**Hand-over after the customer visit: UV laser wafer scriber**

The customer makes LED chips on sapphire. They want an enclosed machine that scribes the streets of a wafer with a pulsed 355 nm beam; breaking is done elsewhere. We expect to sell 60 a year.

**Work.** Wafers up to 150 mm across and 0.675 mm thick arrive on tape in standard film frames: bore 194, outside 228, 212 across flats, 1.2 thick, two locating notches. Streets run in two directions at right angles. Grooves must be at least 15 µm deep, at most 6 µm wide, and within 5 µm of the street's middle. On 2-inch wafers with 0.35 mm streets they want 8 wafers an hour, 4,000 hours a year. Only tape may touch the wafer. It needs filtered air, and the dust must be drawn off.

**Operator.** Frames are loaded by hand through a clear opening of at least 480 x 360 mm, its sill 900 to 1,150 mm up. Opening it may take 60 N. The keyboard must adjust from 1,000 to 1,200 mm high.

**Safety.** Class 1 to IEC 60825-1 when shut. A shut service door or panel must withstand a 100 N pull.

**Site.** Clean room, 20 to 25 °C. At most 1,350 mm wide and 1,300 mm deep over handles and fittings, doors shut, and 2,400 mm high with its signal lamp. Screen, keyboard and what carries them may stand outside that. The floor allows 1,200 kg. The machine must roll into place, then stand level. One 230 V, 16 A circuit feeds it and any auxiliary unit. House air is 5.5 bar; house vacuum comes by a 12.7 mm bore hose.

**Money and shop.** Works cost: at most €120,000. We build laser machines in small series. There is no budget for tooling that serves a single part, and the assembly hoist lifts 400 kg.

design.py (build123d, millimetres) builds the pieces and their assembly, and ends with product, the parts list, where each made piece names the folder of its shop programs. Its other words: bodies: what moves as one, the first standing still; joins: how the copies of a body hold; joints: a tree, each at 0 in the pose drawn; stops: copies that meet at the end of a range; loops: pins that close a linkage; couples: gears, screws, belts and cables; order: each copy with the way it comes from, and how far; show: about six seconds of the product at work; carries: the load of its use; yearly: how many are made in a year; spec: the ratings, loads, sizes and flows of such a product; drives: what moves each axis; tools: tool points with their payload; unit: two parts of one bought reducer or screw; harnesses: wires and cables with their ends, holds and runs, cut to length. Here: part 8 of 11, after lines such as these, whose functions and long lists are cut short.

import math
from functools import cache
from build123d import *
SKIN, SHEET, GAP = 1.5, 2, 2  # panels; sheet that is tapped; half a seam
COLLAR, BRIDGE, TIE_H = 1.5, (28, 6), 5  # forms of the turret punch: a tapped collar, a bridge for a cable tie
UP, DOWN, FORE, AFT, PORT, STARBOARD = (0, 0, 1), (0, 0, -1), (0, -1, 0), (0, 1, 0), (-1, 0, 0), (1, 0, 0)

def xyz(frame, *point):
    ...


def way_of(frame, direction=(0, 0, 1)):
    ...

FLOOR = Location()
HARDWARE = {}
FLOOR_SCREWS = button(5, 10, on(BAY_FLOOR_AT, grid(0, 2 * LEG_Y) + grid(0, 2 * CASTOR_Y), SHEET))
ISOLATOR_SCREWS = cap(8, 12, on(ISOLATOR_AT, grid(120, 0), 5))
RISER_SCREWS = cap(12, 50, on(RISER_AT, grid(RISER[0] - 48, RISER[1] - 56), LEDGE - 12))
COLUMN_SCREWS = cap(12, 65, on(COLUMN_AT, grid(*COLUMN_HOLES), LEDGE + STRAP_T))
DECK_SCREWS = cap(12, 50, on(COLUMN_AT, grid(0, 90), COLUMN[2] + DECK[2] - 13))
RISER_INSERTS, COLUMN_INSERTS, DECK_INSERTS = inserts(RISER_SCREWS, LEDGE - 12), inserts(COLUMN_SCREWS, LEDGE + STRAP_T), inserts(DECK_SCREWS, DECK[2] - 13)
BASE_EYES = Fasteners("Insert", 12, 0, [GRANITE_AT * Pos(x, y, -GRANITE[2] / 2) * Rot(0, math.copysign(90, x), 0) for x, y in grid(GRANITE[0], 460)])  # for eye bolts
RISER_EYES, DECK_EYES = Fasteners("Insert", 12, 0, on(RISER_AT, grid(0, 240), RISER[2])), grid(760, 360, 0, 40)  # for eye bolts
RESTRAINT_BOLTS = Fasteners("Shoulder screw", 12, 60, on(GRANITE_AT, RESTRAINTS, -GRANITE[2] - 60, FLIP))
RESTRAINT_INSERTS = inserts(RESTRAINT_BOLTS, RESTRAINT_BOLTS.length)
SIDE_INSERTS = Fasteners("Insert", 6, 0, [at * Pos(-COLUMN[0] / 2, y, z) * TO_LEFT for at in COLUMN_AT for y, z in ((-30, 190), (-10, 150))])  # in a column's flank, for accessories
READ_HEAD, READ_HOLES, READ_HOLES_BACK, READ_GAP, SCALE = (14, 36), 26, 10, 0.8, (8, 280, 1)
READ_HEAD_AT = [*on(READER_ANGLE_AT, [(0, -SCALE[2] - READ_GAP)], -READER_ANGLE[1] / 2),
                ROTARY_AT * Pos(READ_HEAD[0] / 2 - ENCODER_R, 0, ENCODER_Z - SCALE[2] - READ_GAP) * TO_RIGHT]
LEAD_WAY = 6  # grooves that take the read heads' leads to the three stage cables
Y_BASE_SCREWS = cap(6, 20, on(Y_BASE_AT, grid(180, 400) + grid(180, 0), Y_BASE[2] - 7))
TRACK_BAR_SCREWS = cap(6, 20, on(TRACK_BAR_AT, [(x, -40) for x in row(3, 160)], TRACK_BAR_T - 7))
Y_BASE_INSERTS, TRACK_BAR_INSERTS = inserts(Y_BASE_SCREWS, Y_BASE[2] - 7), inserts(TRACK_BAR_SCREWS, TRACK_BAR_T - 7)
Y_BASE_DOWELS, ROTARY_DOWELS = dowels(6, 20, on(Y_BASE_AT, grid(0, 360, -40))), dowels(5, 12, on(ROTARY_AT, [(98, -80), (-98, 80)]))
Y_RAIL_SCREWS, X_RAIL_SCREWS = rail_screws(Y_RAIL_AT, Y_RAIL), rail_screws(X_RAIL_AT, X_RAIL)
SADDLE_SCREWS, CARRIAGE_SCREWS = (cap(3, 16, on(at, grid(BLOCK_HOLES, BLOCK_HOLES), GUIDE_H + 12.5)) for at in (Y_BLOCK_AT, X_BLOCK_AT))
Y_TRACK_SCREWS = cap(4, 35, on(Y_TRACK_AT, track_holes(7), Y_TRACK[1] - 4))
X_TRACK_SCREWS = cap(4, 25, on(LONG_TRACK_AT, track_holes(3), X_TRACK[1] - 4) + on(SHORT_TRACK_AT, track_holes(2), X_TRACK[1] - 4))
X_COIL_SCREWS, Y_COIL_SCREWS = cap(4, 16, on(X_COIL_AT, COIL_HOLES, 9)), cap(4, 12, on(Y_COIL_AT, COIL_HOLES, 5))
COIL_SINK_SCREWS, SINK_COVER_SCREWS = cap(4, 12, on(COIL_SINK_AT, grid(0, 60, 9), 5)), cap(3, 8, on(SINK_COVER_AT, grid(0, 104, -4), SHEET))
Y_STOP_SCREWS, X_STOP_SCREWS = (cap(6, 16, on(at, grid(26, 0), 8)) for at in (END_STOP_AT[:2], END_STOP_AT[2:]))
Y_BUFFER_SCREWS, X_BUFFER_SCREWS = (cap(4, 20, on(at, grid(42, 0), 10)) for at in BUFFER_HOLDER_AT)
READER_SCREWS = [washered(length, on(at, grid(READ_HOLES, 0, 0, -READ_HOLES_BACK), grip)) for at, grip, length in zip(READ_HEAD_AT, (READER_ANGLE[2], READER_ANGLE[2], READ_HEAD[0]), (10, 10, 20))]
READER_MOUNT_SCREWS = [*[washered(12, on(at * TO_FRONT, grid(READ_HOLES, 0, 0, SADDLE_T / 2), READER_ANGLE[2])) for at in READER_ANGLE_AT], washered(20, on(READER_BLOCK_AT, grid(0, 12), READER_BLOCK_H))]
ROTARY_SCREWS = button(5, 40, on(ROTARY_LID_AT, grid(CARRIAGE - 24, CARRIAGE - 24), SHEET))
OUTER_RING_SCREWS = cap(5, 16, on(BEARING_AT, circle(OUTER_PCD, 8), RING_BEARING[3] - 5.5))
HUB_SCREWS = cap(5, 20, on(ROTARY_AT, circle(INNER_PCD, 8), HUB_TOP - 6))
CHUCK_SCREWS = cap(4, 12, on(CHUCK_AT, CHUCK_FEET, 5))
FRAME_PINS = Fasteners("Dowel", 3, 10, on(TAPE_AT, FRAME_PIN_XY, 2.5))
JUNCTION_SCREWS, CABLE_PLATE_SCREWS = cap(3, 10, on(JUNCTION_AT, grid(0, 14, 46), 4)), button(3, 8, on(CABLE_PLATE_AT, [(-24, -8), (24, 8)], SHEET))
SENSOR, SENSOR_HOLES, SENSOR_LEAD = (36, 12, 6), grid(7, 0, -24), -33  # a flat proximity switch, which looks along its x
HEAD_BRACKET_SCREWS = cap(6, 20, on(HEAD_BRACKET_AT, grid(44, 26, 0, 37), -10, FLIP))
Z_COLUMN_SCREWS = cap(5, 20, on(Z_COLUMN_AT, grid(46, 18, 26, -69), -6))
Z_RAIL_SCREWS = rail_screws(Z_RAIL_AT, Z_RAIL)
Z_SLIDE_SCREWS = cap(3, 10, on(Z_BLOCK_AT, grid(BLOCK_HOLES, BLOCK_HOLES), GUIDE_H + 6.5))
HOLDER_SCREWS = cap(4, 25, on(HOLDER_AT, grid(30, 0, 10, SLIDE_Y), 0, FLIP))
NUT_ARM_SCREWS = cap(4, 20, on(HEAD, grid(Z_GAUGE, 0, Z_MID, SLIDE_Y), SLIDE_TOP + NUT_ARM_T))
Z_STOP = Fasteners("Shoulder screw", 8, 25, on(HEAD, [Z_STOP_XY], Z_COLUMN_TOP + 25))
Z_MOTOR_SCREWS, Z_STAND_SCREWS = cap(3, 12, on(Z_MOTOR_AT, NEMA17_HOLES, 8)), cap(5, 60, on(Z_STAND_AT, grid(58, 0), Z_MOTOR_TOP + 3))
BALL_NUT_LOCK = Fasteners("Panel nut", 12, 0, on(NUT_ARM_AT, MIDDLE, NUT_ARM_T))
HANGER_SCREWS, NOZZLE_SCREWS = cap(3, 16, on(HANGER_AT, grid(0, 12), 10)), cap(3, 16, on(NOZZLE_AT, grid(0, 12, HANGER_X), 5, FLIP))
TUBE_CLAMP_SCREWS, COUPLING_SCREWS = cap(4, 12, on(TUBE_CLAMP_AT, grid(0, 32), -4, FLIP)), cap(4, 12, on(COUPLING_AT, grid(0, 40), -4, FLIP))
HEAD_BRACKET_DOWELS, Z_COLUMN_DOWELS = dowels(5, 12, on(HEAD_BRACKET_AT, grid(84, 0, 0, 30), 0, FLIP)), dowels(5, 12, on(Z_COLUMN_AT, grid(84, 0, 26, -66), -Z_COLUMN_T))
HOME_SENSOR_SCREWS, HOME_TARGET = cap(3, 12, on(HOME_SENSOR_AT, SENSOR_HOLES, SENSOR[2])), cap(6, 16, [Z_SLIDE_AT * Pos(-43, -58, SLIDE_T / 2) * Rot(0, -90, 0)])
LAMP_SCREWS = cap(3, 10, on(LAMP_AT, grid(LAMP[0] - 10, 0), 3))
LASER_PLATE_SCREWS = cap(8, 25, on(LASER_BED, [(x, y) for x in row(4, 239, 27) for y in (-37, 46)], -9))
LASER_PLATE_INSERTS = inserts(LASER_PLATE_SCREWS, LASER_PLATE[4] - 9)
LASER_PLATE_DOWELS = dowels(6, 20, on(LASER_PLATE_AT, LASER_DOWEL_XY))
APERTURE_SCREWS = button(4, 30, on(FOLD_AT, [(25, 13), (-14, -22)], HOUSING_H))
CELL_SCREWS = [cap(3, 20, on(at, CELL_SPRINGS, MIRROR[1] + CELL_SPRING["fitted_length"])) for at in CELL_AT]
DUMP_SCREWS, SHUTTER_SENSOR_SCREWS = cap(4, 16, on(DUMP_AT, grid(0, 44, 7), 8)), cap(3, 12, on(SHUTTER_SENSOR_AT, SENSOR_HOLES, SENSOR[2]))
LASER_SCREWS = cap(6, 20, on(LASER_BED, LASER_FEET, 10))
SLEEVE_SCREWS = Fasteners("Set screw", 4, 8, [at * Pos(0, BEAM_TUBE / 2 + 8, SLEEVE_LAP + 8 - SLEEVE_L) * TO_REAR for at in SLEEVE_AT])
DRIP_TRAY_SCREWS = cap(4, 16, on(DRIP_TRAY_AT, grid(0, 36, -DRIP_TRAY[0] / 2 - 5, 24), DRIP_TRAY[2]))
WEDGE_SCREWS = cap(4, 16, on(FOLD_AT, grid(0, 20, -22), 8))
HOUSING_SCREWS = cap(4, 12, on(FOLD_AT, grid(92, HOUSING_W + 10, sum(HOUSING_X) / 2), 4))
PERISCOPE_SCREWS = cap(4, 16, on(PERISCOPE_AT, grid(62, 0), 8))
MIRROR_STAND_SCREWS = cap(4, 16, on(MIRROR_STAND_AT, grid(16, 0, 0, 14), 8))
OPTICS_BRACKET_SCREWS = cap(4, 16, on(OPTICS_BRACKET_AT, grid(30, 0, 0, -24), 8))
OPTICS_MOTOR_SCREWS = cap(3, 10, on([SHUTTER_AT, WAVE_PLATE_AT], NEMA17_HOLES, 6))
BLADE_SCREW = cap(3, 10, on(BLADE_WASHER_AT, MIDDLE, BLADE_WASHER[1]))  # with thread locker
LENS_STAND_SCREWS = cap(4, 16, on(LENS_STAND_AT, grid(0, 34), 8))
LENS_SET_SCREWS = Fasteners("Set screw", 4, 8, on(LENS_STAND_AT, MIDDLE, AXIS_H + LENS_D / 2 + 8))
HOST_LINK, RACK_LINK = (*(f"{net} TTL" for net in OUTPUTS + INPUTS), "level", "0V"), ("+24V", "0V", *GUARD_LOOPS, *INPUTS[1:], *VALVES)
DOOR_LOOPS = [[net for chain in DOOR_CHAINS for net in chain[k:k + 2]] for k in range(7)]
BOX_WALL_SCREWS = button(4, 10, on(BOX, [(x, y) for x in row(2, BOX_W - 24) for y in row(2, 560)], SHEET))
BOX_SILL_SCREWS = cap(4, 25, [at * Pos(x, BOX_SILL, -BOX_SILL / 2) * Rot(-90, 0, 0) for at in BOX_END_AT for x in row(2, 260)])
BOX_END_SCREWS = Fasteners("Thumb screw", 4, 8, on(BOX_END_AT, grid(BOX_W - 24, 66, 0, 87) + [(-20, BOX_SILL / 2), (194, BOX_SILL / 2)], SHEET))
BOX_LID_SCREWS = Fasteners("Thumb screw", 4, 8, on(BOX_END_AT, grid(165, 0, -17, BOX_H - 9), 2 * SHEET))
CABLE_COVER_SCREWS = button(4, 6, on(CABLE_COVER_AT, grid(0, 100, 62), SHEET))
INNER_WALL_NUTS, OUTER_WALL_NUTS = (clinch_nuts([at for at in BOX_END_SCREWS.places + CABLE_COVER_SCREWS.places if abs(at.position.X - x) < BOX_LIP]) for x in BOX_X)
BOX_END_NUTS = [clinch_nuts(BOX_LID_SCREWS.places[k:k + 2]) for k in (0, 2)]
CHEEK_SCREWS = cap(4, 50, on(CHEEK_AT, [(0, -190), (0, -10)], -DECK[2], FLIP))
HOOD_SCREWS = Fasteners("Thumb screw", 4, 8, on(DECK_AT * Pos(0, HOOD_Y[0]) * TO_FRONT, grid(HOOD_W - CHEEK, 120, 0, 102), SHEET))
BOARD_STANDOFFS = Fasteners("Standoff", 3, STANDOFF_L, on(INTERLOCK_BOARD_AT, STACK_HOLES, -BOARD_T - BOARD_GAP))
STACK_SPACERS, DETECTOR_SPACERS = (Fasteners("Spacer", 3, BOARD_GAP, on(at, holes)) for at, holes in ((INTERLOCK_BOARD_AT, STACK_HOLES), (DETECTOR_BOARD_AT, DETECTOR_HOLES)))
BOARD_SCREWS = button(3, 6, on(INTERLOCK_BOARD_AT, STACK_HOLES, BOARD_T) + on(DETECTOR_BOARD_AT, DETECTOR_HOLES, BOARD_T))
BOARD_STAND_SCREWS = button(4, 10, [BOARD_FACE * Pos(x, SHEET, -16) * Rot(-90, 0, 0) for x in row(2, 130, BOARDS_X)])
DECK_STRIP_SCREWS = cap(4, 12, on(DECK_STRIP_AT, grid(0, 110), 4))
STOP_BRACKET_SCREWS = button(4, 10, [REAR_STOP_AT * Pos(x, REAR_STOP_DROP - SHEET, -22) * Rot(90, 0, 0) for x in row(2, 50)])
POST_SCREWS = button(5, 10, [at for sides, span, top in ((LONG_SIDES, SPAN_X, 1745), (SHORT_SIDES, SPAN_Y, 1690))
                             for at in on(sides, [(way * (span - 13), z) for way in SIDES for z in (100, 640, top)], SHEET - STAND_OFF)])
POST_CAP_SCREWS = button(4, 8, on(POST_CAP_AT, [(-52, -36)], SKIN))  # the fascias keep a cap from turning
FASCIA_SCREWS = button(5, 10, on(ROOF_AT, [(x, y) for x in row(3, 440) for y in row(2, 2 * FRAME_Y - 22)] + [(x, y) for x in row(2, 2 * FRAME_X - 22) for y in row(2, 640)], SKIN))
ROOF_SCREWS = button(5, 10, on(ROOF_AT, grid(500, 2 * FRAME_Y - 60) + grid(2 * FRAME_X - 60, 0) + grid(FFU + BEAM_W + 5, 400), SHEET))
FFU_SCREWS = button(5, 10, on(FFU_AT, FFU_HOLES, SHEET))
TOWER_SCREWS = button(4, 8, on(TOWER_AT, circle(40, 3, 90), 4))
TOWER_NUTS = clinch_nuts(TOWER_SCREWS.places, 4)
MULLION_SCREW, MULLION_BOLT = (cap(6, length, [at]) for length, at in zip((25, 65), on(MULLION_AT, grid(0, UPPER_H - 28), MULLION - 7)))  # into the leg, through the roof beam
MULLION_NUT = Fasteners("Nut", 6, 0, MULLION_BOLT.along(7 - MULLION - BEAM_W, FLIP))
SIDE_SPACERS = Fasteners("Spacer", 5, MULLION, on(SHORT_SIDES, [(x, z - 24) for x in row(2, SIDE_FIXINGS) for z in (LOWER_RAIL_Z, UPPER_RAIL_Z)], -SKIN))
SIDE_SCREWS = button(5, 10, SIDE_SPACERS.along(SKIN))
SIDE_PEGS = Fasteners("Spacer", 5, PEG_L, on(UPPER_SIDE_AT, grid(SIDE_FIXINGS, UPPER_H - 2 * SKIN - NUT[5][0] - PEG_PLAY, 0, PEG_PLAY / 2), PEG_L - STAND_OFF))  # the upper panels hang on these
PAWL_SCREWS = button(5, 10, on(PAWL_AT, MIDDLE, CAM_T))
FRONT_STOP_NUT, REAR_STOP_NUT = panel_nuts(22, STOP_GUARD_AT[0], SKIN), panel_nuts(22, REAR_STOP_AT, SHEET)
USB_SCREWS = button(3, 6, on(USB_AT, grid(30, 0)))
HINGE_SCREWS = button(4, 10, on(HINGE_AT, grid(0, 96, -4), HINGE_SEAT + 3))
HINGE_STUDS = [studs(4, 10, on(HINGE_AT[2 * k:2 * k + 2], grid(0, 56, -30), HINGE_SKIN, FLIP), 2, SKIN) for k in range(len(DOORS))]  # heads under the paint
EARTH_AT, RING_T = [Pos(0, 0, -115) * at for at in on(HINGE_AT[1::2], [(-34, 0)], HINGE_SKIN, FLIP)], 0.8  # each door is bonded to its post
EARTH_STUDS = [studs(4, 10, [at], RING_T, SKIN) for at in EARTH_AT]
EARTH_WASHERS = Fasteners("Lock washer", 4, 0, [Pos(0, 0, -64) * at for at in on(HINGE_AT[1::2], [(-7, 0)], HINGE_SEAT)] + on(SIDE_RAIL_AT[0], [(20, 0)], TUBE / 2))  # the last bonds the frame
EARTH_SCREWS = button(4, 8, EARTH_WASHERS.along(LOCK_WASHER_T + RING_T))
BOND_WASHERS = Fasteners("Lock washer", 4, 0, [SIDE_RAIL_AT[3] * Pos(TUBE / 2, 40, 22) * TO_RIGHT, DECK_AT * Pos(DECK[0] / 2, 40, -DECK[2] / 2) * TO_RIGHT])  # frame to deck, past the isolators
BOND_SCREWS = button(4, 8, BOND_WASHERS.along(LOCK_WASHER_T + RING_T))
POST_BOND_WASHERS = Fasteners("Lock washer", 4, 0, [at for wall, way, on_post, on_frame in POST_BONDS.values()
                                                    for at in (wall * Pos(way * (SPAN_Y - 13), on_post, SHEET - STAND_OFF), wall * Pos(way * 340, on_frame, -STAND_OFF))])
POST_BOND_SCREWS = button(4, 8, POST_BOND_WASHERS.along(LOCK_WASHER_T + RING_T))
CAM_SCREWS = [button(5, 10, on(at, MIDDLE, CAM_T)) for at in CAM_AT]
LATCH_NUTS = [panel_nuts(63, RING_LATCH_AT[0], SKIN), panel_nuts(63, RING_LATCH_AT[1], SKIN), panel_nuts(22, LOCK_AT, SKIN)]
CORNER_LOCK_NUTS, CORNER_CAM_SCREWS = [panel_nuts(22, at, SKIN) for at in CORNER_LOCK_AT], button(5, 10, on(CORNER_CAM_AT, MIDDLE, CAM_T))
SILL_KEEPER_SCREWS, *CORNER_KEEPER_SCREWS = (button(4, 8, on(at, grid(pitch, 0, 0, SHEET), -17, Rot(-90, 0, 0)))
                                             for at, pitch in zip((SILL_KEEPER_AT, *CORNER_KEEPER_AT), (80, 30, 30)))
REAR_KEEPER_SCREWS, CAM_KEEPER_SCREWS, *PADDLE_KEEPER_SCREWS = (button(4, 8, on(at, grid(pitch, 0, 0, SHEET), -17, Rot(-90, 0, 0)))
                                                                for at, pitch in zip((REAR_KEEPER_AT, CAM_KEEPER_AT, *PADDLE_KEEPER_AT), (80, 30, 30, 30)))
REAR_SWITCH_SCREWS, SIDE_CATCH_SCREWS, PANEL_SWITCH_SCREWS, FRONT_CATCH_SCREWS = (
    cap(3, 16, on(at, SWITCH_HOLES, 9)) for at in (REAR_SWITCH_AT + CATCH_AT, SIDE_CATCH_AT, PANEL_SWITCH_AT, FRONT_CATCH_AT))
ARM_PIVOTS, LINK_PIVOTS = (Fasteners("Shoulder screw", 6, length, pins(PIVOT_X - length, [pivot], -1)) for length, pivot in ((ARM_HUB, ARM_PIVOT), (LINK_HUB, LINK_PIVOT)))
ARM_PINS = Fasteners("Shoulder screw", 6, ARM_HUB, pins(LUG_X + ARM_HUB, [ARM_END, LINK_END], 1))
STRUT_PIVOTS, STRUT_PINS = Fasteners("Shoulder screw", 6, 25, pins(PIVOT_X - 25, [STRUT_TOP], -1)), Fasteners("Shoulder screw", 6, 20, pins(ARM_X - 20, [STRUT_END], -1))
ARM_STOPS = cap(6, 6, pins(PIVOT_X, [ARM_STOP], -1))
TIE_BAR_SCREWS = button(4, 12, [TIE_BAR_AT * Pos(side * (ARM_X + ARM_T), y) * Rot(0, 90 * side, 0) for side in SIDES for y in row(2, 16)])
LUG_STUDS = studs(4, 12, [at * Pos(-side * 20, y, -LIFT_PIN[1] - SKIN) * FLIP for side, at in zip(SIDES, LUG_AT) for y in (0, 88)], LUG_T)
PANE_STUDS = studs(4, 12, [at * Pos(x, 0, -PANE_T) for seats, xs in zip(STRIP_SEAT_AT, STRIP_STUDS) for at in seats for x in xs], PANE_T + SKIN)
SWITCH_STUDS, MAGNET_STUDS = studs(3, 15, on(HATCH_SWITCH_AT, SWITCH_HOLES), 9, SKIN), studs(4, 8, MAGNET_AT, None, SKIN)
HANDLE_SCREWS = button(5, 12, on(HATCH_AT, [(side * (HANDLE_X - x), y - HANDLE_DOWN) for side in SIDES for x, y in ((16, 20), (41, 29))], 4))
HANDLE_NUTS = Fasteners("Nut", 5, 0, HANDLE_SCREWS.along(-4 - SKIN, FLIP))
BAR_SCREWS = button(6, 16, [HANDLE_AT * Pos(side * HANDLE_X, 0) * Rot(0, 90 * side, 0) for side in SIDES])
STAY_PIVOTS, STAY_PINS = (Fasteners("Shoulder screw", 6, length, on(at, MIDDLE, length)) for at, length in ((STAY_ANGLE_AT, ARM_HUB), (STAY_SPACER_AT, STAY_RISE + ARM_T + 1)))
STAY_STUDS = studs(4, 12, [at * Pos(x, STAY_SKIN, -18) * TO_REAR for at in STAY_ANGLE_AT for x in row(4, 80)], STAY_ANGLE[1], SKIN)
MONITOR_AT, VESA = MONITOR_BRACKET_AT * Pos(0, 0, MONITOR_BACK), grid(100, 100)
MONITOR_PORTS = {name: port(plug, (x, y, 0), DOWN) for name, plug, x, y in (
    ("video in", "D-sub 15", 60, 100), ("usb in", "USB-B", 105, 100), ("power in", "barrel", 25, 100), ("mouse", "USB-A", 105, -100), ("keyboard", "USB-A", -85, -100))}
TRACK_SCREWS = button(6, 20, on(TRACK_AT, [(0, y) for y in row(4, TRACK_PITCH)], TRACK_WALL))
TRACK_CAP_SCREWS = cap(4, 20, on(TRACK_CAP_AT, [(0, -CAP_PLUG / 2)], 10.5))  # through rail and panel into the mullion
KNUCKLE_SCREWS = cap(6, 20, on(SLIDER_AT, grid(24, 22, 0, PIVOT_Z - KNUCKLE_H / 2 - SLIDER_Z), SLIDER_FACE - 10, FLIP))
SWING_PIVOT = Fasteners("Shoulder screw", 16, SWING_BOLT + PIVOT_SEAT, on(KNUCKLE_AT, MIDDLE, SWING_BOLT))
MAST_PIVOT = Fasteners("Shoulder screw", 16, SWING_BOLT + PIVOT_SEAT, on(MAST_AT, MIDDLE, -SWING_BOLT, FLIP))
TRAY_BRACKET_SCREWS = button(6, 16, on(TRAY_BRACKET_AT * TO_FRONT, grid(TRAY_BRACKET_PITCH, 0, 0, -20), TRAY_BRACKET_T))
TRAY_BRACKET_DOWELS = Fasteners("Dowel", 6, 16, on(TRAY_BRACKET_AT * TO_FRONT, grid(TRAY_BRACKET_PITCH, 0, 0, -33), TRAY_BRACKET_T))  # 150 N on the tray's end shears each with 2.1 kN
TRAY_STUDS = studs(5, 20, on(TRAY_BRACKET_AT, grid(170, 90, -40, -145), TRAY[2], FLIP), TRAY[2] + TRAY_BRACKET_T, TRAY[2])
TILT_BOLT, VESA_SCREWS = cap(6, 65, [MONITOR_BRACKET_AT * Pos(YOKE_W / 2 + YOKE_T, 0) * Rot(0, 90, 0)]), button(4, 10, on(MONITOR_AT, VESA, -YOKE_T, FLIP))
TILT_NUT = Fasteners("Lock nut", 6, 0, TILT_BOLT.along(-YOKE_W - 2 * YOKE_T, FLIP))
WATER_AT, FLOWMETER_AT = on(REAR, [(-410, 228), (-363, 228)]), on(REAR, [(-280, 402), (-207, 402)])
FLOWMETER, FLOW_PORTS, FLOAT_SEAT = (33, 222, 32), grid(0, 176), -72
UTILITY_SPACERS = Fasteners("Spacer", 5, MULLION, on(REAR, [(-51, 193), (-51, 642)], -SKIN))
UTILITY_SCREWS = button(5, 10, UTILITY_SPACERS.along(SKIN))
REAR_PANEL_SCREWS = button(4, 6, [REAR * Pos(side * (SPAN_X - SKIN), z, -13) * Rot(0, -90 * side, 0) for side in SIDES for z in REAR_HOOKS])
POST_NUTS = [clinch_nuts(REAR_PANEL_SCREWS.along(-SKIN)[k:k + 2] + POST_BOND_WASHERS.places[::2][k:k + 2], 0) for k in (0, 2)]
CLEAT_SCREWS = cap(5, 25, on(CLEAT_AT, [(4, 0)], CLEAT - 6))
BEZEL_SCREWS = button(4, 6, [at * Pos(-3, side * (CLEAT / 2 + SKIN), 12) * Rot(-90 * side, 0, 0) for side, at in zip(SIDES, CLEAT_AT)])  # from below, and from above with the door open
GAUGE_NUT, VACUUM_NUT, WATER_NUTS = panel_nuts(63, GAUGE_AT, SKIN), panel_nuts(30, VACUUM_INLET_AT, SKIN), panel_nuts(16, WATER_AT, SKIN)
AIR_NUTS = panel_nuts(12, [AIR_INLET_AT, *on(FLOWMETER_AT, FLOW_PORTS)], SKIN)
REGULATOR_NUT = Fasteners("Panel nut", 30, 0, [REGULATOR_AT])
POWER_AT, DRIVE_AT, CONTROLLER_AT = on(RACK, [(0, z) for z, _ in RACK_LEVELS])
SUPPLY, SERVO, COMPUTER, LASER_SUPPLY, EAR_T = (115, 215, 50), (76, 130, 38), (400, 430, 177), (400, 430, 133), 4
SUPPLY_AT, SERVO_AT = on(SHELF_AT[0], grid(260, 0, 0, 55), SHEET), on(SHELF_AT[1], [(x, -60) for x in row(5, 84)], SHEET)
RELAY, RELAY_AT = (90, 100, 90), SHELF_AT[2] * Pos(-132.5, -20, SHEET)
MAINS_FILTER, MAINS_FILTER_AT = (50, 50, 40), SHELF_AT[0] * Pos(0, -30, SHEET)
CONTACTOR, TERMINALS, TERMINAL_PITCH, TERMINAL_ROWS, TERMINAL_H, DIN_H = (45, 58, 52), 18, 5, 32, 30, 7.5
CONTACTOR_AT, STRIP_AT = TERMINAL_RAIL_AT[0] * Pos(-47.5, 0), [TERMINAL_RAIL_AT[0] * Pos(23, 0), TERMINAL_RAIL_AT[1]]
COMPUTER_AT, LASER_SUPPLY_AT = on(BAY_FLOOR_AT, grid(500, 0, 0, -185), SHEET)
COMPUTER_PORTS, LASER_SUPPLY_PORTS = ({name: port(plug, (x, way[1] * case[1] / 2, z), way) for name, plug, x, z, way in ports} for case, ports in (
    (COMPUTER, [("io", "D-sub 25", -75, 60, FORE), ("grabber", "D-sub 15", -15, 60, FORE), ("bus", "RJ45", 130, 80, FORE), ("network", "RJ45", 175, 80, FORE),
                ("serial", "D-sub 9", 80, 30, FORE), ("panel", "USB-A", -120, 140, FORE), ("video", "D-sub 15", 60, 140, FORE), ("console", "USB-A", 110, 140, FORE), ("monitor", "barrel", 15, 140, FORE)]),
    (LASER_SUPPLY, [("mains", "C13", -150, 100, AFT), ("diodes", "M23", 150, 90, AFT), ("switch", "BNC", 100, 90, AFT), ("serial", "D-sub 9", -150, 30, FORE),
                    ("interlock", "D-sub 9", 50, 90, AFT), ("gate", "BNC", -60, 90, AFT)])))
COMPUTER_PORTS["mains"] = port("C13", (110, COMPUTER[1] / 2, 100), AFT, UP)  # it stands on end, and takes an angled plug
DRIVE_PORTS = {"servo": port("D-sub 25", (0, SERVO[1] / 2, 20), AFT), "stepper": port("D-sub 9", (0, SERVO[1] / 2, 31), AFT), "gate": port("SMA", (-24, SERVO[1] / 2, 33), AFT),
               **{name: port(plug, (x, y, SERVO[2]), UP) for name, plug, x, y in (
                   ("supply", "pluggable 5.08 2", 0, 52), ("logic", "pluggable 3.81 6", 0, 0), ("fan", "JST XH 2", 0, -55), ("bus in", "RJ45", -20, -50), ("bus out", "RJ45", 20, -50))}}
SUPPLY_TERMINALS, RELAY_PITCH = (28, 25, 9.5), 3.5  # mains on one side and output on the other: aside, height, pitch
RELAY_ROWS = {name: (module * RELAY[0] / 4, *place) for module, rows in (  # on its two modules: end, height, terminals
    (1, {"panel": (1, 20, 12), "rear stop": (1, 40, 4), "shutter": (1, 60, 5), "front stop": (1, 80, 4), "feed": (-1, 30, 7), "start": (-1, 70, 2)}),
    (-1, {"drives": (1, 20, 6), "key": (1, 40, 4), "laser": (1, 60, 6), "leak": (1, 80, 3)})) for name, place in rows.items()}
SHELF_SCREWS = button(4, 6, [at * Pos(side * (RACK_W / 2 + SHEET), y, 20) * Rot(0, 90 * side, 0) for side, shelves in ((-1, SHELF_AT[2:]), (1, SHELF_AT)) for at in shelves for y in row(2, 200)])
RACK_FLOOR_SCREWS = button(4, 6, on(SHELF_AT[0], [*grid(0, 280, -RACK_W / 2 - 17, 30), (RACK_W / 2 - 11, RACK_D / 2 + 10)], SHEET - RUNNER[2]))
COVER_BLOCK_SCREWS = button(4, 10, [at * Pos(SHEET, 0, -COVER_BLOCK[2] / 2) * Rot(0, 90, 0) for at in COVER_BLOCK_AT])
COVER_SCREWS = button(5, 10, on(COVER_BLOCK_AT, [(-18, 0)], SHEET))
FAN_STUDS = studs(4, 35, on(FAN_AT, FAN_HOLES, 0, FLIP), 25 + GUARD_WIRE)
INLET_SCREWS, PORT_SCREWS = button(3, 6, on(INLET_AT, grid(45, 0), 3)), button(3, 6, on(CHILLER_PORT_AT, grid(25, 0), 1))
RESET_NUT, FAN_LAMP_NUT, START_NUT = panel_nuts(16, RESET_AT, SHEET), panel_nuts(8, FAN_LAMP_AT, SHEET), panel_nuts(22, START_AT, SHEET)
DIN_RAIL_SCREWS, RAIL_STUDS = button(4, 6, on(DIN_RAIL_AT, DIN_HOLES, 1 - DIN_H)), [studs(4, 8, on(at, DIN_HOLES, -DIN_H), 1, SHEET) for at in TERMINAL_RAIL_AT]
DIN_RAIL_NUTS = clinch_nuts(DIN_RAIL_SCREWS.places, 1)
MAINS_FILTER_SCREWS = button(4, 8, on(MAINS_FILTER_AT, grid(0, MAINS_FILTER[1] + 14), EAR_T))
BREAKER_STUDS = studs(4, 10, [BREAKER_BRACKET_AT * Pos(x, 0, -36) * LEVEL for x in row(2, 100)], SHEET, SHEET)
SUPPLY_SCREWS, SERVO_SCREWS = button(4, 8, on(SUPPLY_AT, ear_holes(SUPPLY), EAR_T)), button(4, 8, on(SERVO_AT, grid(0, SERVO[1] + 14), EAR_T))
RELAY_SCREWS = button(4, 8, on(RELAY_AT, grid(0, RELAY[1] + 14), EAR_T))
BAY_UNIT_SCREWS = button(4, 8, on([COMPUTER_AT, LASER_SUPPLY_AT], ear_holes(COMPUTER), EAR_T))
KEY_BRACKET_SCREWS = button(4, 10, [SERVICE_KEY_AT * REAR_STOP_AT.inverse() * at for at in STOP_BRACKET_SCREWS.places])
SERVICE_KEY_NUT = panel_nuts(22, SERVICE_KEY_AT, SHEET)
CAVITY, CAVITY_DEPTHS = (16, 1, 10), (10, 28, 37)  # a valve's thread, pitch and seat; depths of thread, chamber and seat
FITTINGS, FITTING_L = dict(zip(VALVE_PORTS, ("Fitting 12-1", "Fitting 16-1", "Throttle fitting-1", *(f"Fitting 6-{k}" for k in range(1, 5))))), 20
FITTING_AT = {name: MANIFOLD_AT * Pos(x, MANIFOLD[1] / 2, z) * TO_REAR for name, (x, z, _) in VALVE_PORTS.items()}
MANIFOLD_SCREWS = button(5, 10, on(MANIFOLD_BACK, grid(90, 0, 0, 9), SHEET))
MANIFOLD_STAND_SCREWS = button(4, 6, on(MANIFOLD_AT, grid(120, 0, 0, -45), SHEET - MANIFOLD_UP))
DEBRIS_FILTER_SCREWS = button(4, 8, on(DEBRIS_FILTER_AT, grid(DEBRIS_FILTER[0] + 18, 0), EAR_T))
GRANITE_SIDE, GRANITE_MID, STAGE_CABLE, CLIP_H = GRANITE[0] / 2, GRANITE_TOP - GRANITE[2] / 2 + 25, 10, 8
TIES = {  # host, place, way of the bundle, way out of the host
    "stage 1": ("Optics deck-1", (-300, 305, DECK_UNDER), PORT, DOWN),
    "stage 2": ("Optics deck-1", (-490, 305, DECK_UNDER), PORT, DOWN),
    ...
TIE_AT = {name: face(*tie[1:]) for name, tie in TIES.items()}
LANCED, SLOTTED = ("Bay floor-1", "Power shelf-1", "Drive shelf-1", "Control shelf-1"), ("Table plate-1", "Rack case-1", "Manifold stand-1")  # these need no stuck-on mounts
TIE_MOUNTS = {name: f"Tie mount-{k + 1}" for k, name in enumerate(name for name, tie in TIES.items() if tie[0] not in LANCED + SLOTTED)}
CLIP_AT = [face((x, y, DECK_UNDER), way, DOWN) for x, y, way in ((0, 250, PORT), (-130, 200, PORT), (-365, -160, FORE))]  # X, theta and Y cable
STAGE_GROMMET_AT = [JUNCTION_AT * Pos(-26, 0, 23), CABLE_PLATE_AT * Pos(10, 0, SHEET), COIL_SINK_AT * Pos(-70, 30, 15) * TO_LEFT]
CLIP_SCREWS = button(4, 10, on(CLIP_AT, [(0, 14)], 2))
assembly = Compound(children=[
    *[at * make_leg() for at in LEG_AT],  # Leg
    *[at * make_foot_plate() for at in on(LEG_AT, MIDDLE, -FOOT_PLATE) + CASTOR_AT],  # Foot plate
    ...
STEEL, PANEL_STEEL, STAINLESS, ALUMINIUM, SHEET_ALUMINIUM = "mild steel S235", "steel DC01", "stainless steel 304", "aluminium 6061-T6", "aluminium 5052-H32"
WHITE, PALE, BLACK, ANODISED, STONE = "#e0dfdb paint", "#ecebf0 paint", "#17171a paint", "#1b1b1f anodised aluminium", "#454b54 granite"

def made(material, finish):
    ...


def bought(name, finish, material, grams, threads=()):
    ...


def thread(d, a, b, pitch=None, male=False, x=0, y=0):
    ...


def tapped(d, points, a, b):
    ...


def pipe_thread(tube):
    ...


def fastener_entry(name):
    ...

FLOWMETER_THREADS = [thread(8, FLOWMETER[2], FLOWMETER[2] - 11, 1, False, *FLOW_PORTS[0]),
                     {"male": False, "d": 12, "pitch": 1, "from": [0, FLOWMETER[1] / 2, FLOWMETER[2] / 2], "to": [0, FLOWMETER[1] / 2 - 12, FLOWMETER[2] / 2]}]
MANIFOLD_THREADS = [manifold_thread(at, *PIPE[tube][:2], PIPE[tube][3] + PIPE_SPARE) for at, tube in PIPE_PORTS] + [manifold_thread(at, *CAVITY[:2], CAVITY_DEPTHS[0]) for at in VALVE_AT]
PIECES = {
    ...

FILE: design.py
    "Handle bar": made(ALUMINIUM, "aluminium"),
    "Left handle bracket": made(SHEET_ALUMINIUM, "aluminium"),
    "Right handle bracket": made(SHEET_ALUMINIUM, "aluminium"),
    "Left pivot plate": made(STEEL, WHITE),
    "Right pivot plate": made(STEEL, WHITE),
    "Left door lug": made(STEEL, "zinc steel"),
    "Right door lug": made(STEEL, "zinc steel"),
    "Lift arm": made(STEEL, "blackened steel"),
    "Lift link": made(STEEL, "blackened steel"),
    "Arm bush": bought("flanged plain bush 8 x 10 x 7.5, oil-filled bronze", "bronze", "sintered bronze", 2),
    "Link bush": bought("flanged plain bush 8 x 10 x 15.5, oil-filled bronze", "bronze", "sintered bronze", 4),
    "Tie bar": made(ALUMINIUM, "#9a9a98 paint"),
    "Gas spring barrel": bought("gas spring 15/6, stroke 80, 190 N, with friction hold", "black paint", "steel", 80),
    "Gas spring rod": bought("gas spring 15/6, stroke 80, 190 N, with friction hold", "chrome", "steel", 40),
    "Console rail": made("aluminium 6063-T6", "aluminium"),
    "Rail cap": made("acetal (POM)", "#8d8d90 plastic"),
    "Console slider": made(ALUMINIUM, "aluminium"),
    "Clamp lever": bought("adjustable clamp lever M8 x 25", "chrome", "zinc", 45, [thread(8, 0, 25, male=True)]),
    "Knuckle": made(ALUMINIUM, PALE),
    "Swing arm": made(ALUMINIUM, PALE),
    "Thrust washer": made("acetal (POM)", "white plastic"),
    "Pivot bush": bought("wrapped plain bush 20 x 23 x 25, PTFE lined", "steel", "steel", 10),
    "Wave washer": bought("wave spring washer 21 x 30 x 0.6, three waves, free height 2, 290 N at 1.5", "blackened steel", "spring steel", 2),
    "Stop pin": {"bought": "ISO2338 4x16"},
    "Console stop pin": bought("hardened dowel pin 8 x 24 to ISO 8734", "steel", "bearing steel 100Cr6", 9),
    "Pivot cap": bought("push-in cap for a hole of 38", "#3a3a3c plastic", "TPE", 4),
    "Console mast": made(ALUMINIUM, "#77776f paint"),
    "Tray bracket": made(STEEL, PALE),
    "Tray carrier": made(SHEET_ALUMINIUM, PALE),
    "Keyboard tray": made(SHEET_ALUMINIUM, PALE),
    "Monitor bracket": made(PANEL_STEEL, PALE),
    "Monitor": bought("17 inch LCD monitor with USB hub, VESA 100, 12 V 30 W", "#d2d0cf plastic", "ABS", 2600, tapped(4, VESA, 0, 10)),
    "Screen": bought("17 inch LCD monitor with USB hub, VESA 100, 12 V 30 W", "#9fb4cf plastic", "glass", 900),
    "Keyboard": bought("compact USB keyboard", "#dcdad2 plastic", "ABS", 480),
    "Mouse pad": made("PC", "#b9b9bd plastic"),
    "Mouse": bought("USB optical mouse", "black plastic", "ABS", 85),
    "Services panel": made(PANEL_STEEL, WHITE),
    "Vacuum gauge": bought("panel vacuum gauge 63, 0 to -100 kPa", "chrome", "stainless steel 304", 140, [thread(63, 0, -14, 1.5, True)]),
    "Gauge dial": bought("panel vacuum gauge 63, 0 to -100 kPa", "white paint", "aluminium", 8),
    "Gauge needle": bought("panel vacuum gauge 63, 0 to -100 kPa", "black paint", "aluminium", 1),
    "Gauge glass": bought("panel vacuum gauge 63, 0 to -100 kPa", "clear", "PC", 4),
    "Vacuum regulator": bought("panel vacuum regulator, -5 to -90 kPa, push-fit 6", "aluminium", "zinc", 190, [thread(30, -SKIN, 10, 1.5, True)]),
    "Regulator knob": bought("push-on regulator knob 38 for a flatted spindle of 10", "#2b2b2e plastic", "acetal (POM)", 25),
    "Air inlet": bought("bulkhead quick plug 1/4, push-fit 6", "nickel", "brass", 30, [thread(12, 0, -14, 1, True)]),
    "Vacuum inlet": bought("bulkhead quick coupling, bore 12.7", "#b4b6ba plastic", "PP", 40, [thread(30, 0, -14, 1.5, True)]),
    "Water coupling": bought("bulkhead quick coupling 1/4 with shut-off, for water", "chrome", "brass", 35, [thread(16, 0, -14, 1, True)]),
    "Network socket": bought("RJ45 snap-in coupler", "black plastic", "ABS", 8),
    "Flowmeter": bought("acrylic panel flowmeter with needle valve", "clear", "acrylic", 260, [thread(12, 0, -14, 1, True, *at) for at in FLOW_PORTS] + FLOWMETER_THREADS),
    "Flowmeter plug": bought("acrylic panel flowmeter with needle valve", "brass", "brass", 32, [thread(12, 0, -10, 1, True)]),
    "Flowmeter float": bought("acrylic panel flowmeter with needle valve", "stainless steel", STAINLESS, 4),
    "Flowmeter knob": bought("acrylic panel flowmeter with needle valve", "black plastic", "ABS", 25, [thread(8, 0, -10, 1, True)]),
    "Rack bezel": made(PANEL_STEEL, WHITE),
    "Bezel liner": made(PANEL_STEEL, WHITE),
    "Bezel cleat": made(ALUMINIUM, "aluminium"),
    "Rack case": made(PANEL_STEEL, "zinc steel"),
    "Rack foot": made(PANEL_STEEL, "zinc steel"),
    "Drawer guide": made(STEEL, "zinc steel"),
    "Power shelf": made(PANEL_STEEL, WHITE),
    "Drive shelf": made(PANEL_STEEL, WHITE),
    "Control shelf": made(PANEL_STEEL, WHITE),
    "Edge guard": bought("self-adhesive edge trim for 2 mm sheet, cut 408", "black plastic", "PVC", 14),
    "Power face": made(PANEL_STEEL, WHITE),
    "Fan face": made(PANEL_STEEL, WHITE),
    "Controller cover": made(PANEL_STEEL, WHITE),
    "Cover block": made(ALUMINIUM, "aluminium"),
    "Rack fan": bought("fan 80 x 25, 24 V 2 W", "black plastic", "PBT-GF30", 80),
    "Fan guard": bought("wire finger guard 80", "chrome", "steel", 22),
    "Chiller outlet": bought("snap-in mains outlet 250 V 10 A", "black plastic", "PA6", 12),
    "Service outlet": bought("snap-in outlet IEC 60320 C19, 250 V 16 A", "black plastic", "PA6", 16),
    "Interlock socket": bought("snap-in two-pole socket with link plug, for the remote interlock", "white plastic", "PA6", 3),
    "Mains inlet": bought("flanged inlet IEC 60320 C20, 250 V 16 A", "black plastic", "PA6", 20),
    "Mains plug": bought("moulded connector IEC 60320 C19", "#2a2a2c plastic", "PVC", 60),
    "Chiller port": bought("D-sub 9 panel plug", "nickel", "steel", 7),
    "Pilot lamp": bought("snap-in LED indicator 5, green, with resistor", "#8fe070 plastic", "PC", 1),
    "Reset button": bought("push button switch 16 mm with guard, 24 V", "#b8404c plastic", "PA6", 12, [thread(16, 0, -12, 1, True)]),
    "Fan lamp": bought("LED indicator 8 mm, amber, 24 V", "#e0b040 plastic", "PC", 5, [thread(8, 0, -14, 0.75, True)]),
    "Start button": bought("push button switch 22 mm, 24 V", "black plastic", "PA6", 25, [thread(22, 0, -14, 1, True)]),
    "Service key switch": bought("key switch 22 mm, two positions, two contacts, key free only when off, 24 V", "black plastic", "PA6", 60, [thread(22, 0, -14, 1, True)]),
    "Breaker bracket": made(PANEL_STEEL, "zinc steel"),
    "DIN rail": bought("DIN rail 35 x 7.5, 140 long", "zinc steel", "steel", 48),
    "Terminal strip": bought("18 push-in terminal blocks 2.5 mm2 for DIN rail, with earth blocks, two rows of jumper shafts and end plates", "#9a9ca0 plastic", "PA6", 150),
    "Live jumper": bought("insulated plug-in jumper for terminal blocks, 7 poles, 24 A", "#c0281e plastic", "copper", 5),
    "Neutral jumper": bought("insulated plug-in jumper for terminal blocks, 10 poles, 24 A", "#3f7fd0 plastic", "copper", 7),
    "Switched jumper": bought("insulated plug-in jumper for terminal blocks, 4 poles, 24 A", "#c0281e plastic", "copper", 3),
    "Control jumper": bought("insulated plug-in jumper for terminal blocks, 16 poles, 24 A", "#c0281e plastic", "copper", 10),
    "Contactor": bought("mini contactor, two poles 20 A with mirror contact, push-in terminals, coil 24 V 3 W", "#dfe0e2 plastic", "PA6", 220),
    "Mains filter": bought("mains filter 250 V 16 A, tabs 6.3", "nickel", "steel", 180),
    "Main breaker": bought("circuit breaker with push-in spring terminals, two poles, 16 A", "#dfe0e2 plastic", "PA6", 220),
    "Main toggle": bought("circuit breaker with push-in spring terminals, two poles, 16 A", "#3f7fd0 plastic", "PA6", 5),
    "Branch breaker": bought("circuit breaker with push-in spring terminals, one pole, 10 A", "#dfe0e2 plastic", "PA6", 110),
    "Branch toggle": bought("circuit breaker with push-in spring terminals, one pole, 10 A", "black plastic", "PA6", 2),
    "Logic supply": bought("power supply 230 V to 24 V 4 A, 5 V and +-12 V, 150 W", "aluminium", "aluminium", 1100),
    "Motor supply": bought("power supply 230 V to 48 V 7 A, 340 W", "aluminium", "aluminium", 1100),
    "Axis drive": bought("digital servo and stepper drive 48 V 5 A with two-channel inputs for safe torque off and for safe stop 2 with safe operating stop, position-compare output, and a 24 V logic input that feeds fan, brake, switches and encoder", "#30343a paint", "aluminium", 350),
    "Safety relay": bought("configurable two-channel safety relay with test pulses and output module, for stop buttons, door switches, service key, shutter, drives and laser, 24 V 5 W", "#f2c21a plastic", "PA6", 560),
    "Computer": bought("industrial computer 4U with motion and frame grabber cards and a fused 12 V 3 A monitor outlet, 230 V 280 W", "#30343a paint", "steel", 14000),
    "Laser supply": bought("laser diode and Q-switch controller 3U with gate, alignment-level and two-channel interlock inputs, 230 V 400 W", "#c8c8c4 paint", "steel", 11000),
    "Tie mount": bought("self-adhesive cable tie mount 28", "#e6e6d2 plastic", "PA6", 1.5),
    "Cable clip": bought("P-clip 10", "#e6e6d2 plastic", "PA6", 2),
    "Stage grommet": bought("snap-in strain relief bush with locking lip for a cable of 10", "black rubber", "rubber CR", 2),
    "Deck grommet": bought("split grommet for a hole of 18", "black rubber", "rubber CR", 2),
    "Valve manifold": {**made(ALUMINIUM, "aluminium"), "threads": MANIFOLD_THREADS},
    "Manifold stand": made(PANEL_STEEL, "zinc steel"),
    "Solenoid valve": bought("cartridge solenoid valve M16 x 1, 3/2, normally shut, vacuum to 3 bar, 24 V 3 W", "black plastic", "brass", 130, [thread(CAVITY[0], 0, 1 - CAVITY_DEPTHS[0], CAVITY[1], True)]),
    "Fitting 6": bought("push-in fitting G1/8 for tube 6, with seal", "nickel", "brass", 12, pipe_thread(6)),
    "Fitting 12": bought("push-in fitting G1/4 for tube 12, with seal and strainer", "nickel", "brass", 28, pipe_thread(12)),
    "Fitting 16": bought("push-in fitting G3/8 for tube 16, with seal and strainer", "nickel", "brass", 45, pipe_thread(16)),
    "Throttle fitting": bought("push-in fitting G1/8 for tube 6, with seal and orifice 0.5", "nickel", "brass", 14, pipe_thread(6)),
    "Gallery plug": bought("screw plug G1/4 with seal", "nickel", "brass", 20, pipe_thread(12)),
    "Vacuum switch": bought("vacuum switch G1/8, set to -30 kPa, PNP, 24 V 0.5 W", "#c9c9cc plastic", "PBT-GF30", 25, pipe_thread(6)),
    "Air regulator": bought("filter-regulator G1/4 with gauge, 0.01 um, 0.5 to 3 bar, push-fit 6", "#c9c9cc paint", "aluminium", 260, pipe_thread(12)),
    "Debris filter": bought("vacuum line filter with HEPA cartridge, 200 l/min", "#c9c9cc plastic", "PP", 700),

    **{name: fastener_entry(name) for name in HARDWARE},
}
for piece_name, entry in PIECES.items():
    if "bought" not in entry:
        entry["folder"] = piece_name.lower().replace(" ", "_")


# ---------------------------------------------------------------- cables and hoses
# Mains: 230 V 16 A from the C20 inlet through the main breaker and the filter to the mains strip, whose terminals go L, N, PE six times over.
#   Terminal 1 feeds the two branch breakers of 10 A. The second guards both outlets. The first comes back to 4, which a jumper joins to 7 and 10:
#   contactor, logic supply (24 V 4 A, 5 V, +-12 V), computer with its 12 V lead to the monitor (280 W) and fan filter unit (90 W). The neutral's jumper joins 2, 5, 8 and 11.
#   Behind the contactor two more join 13 to 16 and 14 to 17: motor supply (48 V 7 A) and laser supply (400 W).
#   The machine takes 7 A, which leaves 9 A for the two outlets together. All that the main breaker alone guards is 2.5 mm2; all 1.5 mm2 and every C13 plug
#   lie behind 10 A, so there is no fuse to change. Earth is the middle contact of the inlet and of both outlets.
# Safety: the start button closes the contactor through the safety relay; a stop button, the remote interlock, the chiller's contact or the leak sensor drops it.
#   A stop button or a leak also opens the chiller's run contact. The relay's two pulsed guard loops run through all seven door switches.
#   The loading door, the front door, a rear door or an upper side panel that is open drops the shutter, opens the laser's interlock,
#   and takes "motion A" and "motion B" from all five drives: they brake (Y from 300 mm/s in 5 mm) and hold their place under safe operating stop, with 58 N,
#   28 N and 4 N m against the 20 N that push a film frame home. A stop button brakes them likewise; 0.1 s later "torque A", "torque B" and the contactor drop.
#   The drives' 24 V stays on, so that the fans run and the encoders keep count.
#   The service key lets shutter and laser work with doors open, to aim the mirrors. It takes the torque from all drives and opens the laser's "full power"
#   loop, which holds the beam at its alignment level. The stop buttons act as before, and each turn of the key needs the start button again.
# Beam: the X drive's position-compare output gates the Q-switch at the two ends of each street, by "Laser gate".
# Earth: the mains strip's earth blocks bond its rail, and the rail's clinch studs the rack; one wire bonds the frame, and from there others the deck,
#   both rear posts and, by the right one, the roof frame. A strap bonds each hinged door to its post.
#   An earth core in each stage cable bonds its motor, and the slide that this is screwed to.
# Control strip: 1 to 11 carry RACK_LINK; 24 V comes in at 16 and 17, which two jumpers join to 1 and 12, and to 2 and 13.
# X, theta and Y motor, 48 V 2.5 A, and their read heads with index and limits, 5 V 0.1 A: axis drives 3, 4 and 5, by "Stage" and "Y motor".
# Z motor and wave plate motor: axis drives 1 and 2, which chop 48 V to the windings' current; the shutter and the switch that sees it shut: the safety relay; all by "Deck".
# Z brake, home switch, wave plate index and rack fans, 24 V: the drives' logic supply, 1.4 A by "Drive enable".
# Chuck vacuum, nozzle purge, mirror purge and debris extraction: the valve manifold, by "Stage hoses" and the hoses behind the services panel.
SMALL_HOSE, NOZZLE_HOSE, RETURN_HOSE, LARGE_HOSE = ("clear PU hose 6x4", 6), ("clear PU hose 8x6", 8), ("grey PU hose 12x9", 12), ("grey PU hose 16x12", 16)
AXES, PHASES, WINDINGS = ("x", "theta", "y"), {"U": "brown", "V": "grey", "W": "black", "PE": "green-yellow"}, ("A+", "A-", "B+", "B-")
ENCODER, SWITCHED = ("+5V", "0V", "A+", "A-", "B+", "B-", "Z+", "Z-", "limit+", "limit-"), ("+24V", "signal", "0V")
COLOURS = ("red", "black", "white", "blue", "green", "yellow", "violet", "grey", "orange", "brown")
ENCODER_PINS, PHASE_PINS = (1, 14, 2, 15, 3, 16, 4, 17, 5, 18), (12, 13, 25, 24)  # at the two ends of the drive's plug; the screens end on its shell


def end(copy, by, frame, *point, out=UP, **more):
    return {"on": copy, "by": by, "at": xyz(frame, *point), "out": way_of(frame, out), **more}


def fitting(copy, frame, *point, out=UP):
    return end(copy, "fitting", frame, *point, out=out)


def valve_port(name):
    return fitting(FITTINGS[name], FITTING_AT[name], 0, 0, FITTING_L)


def meter_port(k, top):
    return fitting(f"Flowmeter-{k + 1}", FLOWMETER_AT[k], *FLOW_PORTS[top], -14, out=DOWN)


def ties(d, *names):
    """Ties round a bundle d across, on those mounts, bridges or webs."""
    return {name: {"tie": TIE_MOUNTS.get(name, host), "at": xyz(TIE_AT[name], 0, 0, TIE_H * (host not in SLOTTED) + d / 2), "along": way} for name, (host, _, way, _) in TIES.items() if name in names}


def held(copy, frame, *point, along=STARBOARD):
    return {"by": copy, "at": xyz(frame, *point), "along": way_of(frame, along)}


def stripped(grommet, body):
    return {"by": "strip", "at": xyz(grommet, 0, 0, -5), "along": way_of(grommet), "body": body}


def bond_ring(k, out):
    at = POST_BOND_SCREWS.along(-RING_T)[k]
    return end(POST_BOND_SCREWS.names[k], "ring M4", FLOOR, *xyz(at), out=out, row=way_of(at))


def plugged(copy, at, into, **more):
    """An end in one of the sockets of a bought unit."""
    plug, place = into
    return socket(copy, plug, at * place, **more)


def drive_port(k):
    return plugged(f"Axis drive-{k + 1}", SERVO_AT[k], DRIVE_PORTS["stepper" if k < 2 else "servo"], keyed="coding pins", fitted_in_place=True)


def cores(unit, nets, amps, first=1, size=""):
    return [[f"{unit} {net}", str(first + k), str(first + k), colour + size, amps] for k, (net, colour) in enumerate(zip(nets, COLOURS))]


def line(kind, d, a, b, **more):
    return {"kind": kind, "d": d, "from": a, "to": b, **more}


def stage_holds(axis):
    k = AXES.index(axis)
    return {f"{axis} clip": held(f"Cable clip-{k + 1}", CLIP_AT[k], 0, 0, CLIP_H), f"{axis} grommet": held(f"Stage grommet-{k + 1}", STAGE_GROMMET_AT[k], 0, 0, 5, along=UP)}


def phase_cores(axis):
    return [["PE" if net == "PE" else f"{axis} {net}", str(len(ENCODER) + 1 + k), str(pin), colour, 0 if net == "PE" else 2.5] for k, ((net, colour), pin) in enumerate(zip(PHASES.items(), PHASE_PINS))]


def motor_cable(axis):
    """A hybrid cable: the phases and earth in one screen, and the read head's five twisted pairs in another."""
    pairs = [[net, first, str(pin), colour, amps] for (net, first, _, colour, amps), pin in zip(cores(axis, ENCODER, 0.1), ENCODER_PINS)]
    power = [[net, first, pin, f"{colour} 0.5 mm2", amps] for net, first, pin, colour, amps in phase_cores(axis)]
    return line("grey 14x0.14 screened robot cable, hybrid: four of its cores are 0.5 mm2 in their own screen, the rest five screened twisted pairs", STAGE_CABLE, axis, f"{axis} drive", cores=pairs + power)


def axis_leads(axis):
    return ([[net, f"{axis} coil.{k + 1}", f"{axis}.{pin}", f"AWG22 {colour} PTFE", amps] for k, (net, pin, _, colour, amps) in enumerate(phase_cores(axis))]
            + [[net, f"{axis} head.{pin}", f"{axis}.{pin}", f"AWG30 {colour} PTFE", amps] for net, pin, _, colour, amps in cores(axis, ENCODER, 0.1)])


def read_head(k):
    at = READ_HEAD_AT[k]
    return end(f"Read head-{k + 1}", "JST SH 10", at, READ_HEAD[1] / 2, -9, -READ_HEAD[0] / 2, out=STARBOARD, row=way_of(at), keyed="length", fitted_in_place=True, after=f"@reader {k + 1}")


def switch_lead(k, frame):
    return end(f"Proximity switch-{k}", "lead", frame, SENSOR_LEAD, 0, SENSOR[2])


def in_groove(frame, top, points):
    return [xyz(frame, *point, top - LEAD_WAY / 2) for point in points]


def dressed(*via):
    return {"via": list(via), "dressed": True}


def bundled(*via, cover="ties"):
    return {"via": list(via), "cover": cover}


def hose(name, a, b, *way, size=SMALL_HOSE, holds=None):
    return {"name": name, "after": "@services", "ends": {"a": a, "b": b}, "holds": holds or {}, "runs": [["a", *way, "b"]], "cables": [line(*size, "a", "b")]}


def pin_row(copy, by, frame, *point, out=UP, pitch=TERMINAL_PITCH):
    return end(copy, by, frame, *point, out=out, row=way_of(frame, STARBOARD), pitch=pitch)


def socket(copy, by, frame, *point, out=UP, **more):
    return end(copy, by, frame, *point, out=out, row=way_of(frame, STARBOARD), **more)


def terminals(k, first, last, side):
    """Terminals in one row of the mains strip (0) or the control strip (1)."""
    return pin_row(f"Terminal strip-{k + 1}", "ferrule", STRIP_AT[k], (first + last - TERMINALS - 1) * TERMINAL_PITCH / 2, side * TERMINAL_ROWS / 2, TERMINAL_H)


def poles(copy, at, side):
    return pin_row(copy, "ferrule", POWER_AT, at[0], at[1] + side * 41, -40, out=(0, side, 0), pitch=18)


def contacts(side):
    return pin_row("Contactor-1", "ferrule", CONTACTOR_AT, 0, side * (CONTACTOR[1] - 18) / 2, CONTACTOR[2], pitch=10 if side else TERMINAL_PITCH)


def filter_tabs(side):
    return pin_row("Mains filter-1", "spade 6.3", MAINS_FILTER_AT, 0, side * 16, MAINS_FILTER[2], pitch=12)


def behind_face(copy, by, at, deep, pitch=2.5, up=0):
    return pin_row(copy, by, POWER_AT, at[0], at[1] + up, -deep, out=DOWN, pitch=pitch)


def supply_terminals(k, side):
    x, z, pitch = SUPPLY_TERMINALS
    return pin_row(("Motor supply-1", "Logic supply-1")[k], "ferrule", SUPPLY_AT[k], side * x, SUPPLY[1] / 2, z, out=AFT, pitch=pitch)


def relay_terminals(name):
    x, side, z, _ = RELAY_ROWS[name]
    return pin_row("Safety relay-1", "ferrule", RELAY_AT, x, side * RELAY[1] / 2, z, out=(0, side, 0), pitch=RELAY_PITCH)


def drive_socket(k, name):
    return plugged(f"Axis drive-{k + 1}", SERVO_AT[k], DRIVE_PORTS[name], keyed="length", after=DRIVES_IN)

def computer_port(name):
    return plugged("Computer-1", COMPUTER_AT, COMPUTER_PORTS[name])


def laser_port(name):
    return plugged("Laser supply-1", LASER_SUPPLY_AT, LASER_SUPPLY_PORTS[name])


def monitor_port(name):
    return plugged("Monitor-1", MONITOR_AT, MONITOR_PORTS[name])


def header(board, number, **more):
    return {"board": f"{board} board-1", "ref": f"J{number}", **more}


def colour_of(net, k):
    return {"L": "brown", "N": "blue", "PE": "green-yellow", "0V": "black"}.get(net.split()[0], COLOURS[k % len(COLOURS)])


def singles(a, b, nets, size, amps, first=1):
    """Single wires from a's first pins to b's pins from that one on."""
    return [[net, f"{a}.{k + 1}", f"{b}.{first + k}", f"{size} {colour_of(net, k)} flex", 0 if net == "PE" else amps] for k, net in enumerate(nets)]


def multicore(kind, d, a, b, nets, amps, first=1):
    return line(kind, d, a, b, cores=[[net, str(k + 1), str(first + k), colour_of(net, k), 0 if net == "PE" else amps] for k, net in enumerate(nets)])


def loom(name, after, a, b, nets, size, amps, *way):
    """Single wires between two ends, bent by hand and tied."""
    return {"name": name, "after": after, "ends": {"a": a, "b": b}, "holds": ties(5, *way), "runs": [tied("a", *way, "b")], "wires": singles("a", "b", nets, size, amps)}


def tied(*via):
    return {**dressed(*via), "cover": "ties"}


def cord(name, after, a, b, cable, *way):
    """One cable between two ends, tied on the mounts that its way names."""
    return {"name": name, "after": after, "ends": {"a": a, "b": b}, "holds": ties(cable["d"], *way), "runs": [["a", *way, "b"]], "cables": [cable]}


def mains_cord(nets, amps, a="a", b="b"):
    return multicore("black 3x1.5 cable", 8, a, b, nets, amps)


def stop_cable(which, a, b):
    return multicore("yellow 4x0.34 cable", 5, a, b, [f"{which} stop {channel}{n}" for channel in "AB" for n in (1, 2)], 0.02)


def door_cable(k, plug):
    return multicore("orange 4x0.14 cable", 3.5, f"switch {k + 1}", plug, DOOR_LOOPS[k], 0.05, 1 + 4 * DOOR_PLUGS[:k].count(plug))


def valve_core(net, pin, amps):
    k = VALVE_LINK.index(net)
    return [net, f"cores.{k + 1}", pin, f"AWG22 {colour_of(net, k)}", amps]


DOOR_PLUGS, VALVE_LINK, Z_MOTOR = ("rear",) * 2 + ("front",) * 2 + ("panels",) * 3, RACK_LINK[7:] + ("+24V", "0V"), cores("z", (*WINDINGS, "brake+", "brake-"), 1.2)
RAW, PROTECTED, MAINS, CONTACTED = ("L in", "N in"), ("L 16 A", "N 16 A"), ("L", "N", "PE"), ("L switched", "N switched", "PE")
DC_24, DC_48, LAMP_FEEDS = ("+24V", "0V"), ("+48V", "0V motors"), ("+5V", "-12V", "+12V", "+24V", "+24V", "mains good")
BRANCHED, OUTLET_PINS = ("L machine", "N", "PE"), {"N": "strip.1", "PE": "strip.2", "L outlets": "breaker.1"}  # an outlet's contacts from left to right, and their feeds
ENABLE, KEY_LOOPS = (*DC_24, "torque A", "torque B", "motion A", "motion B"), [f"service key {channel}{n}" for channel in "AB" for n in (1, 2)]
LASER_LOOPS = [f"laser {loop}{n}" for loop in ("interlock A", "interlock B", "full power ") for n in (1, 2)]
PATCH, DRIVES_IN, POWER_IN, BAY_IN, BOARDS_IN = line("blue Cat6 slim patch cable", 3.6, "a", "b"), SERVO_SCREWS.names[-1], "Terminal strip-1", BAY_UNIT_SCREWS.names[-1], BOARD_SCREWS.names[-1]
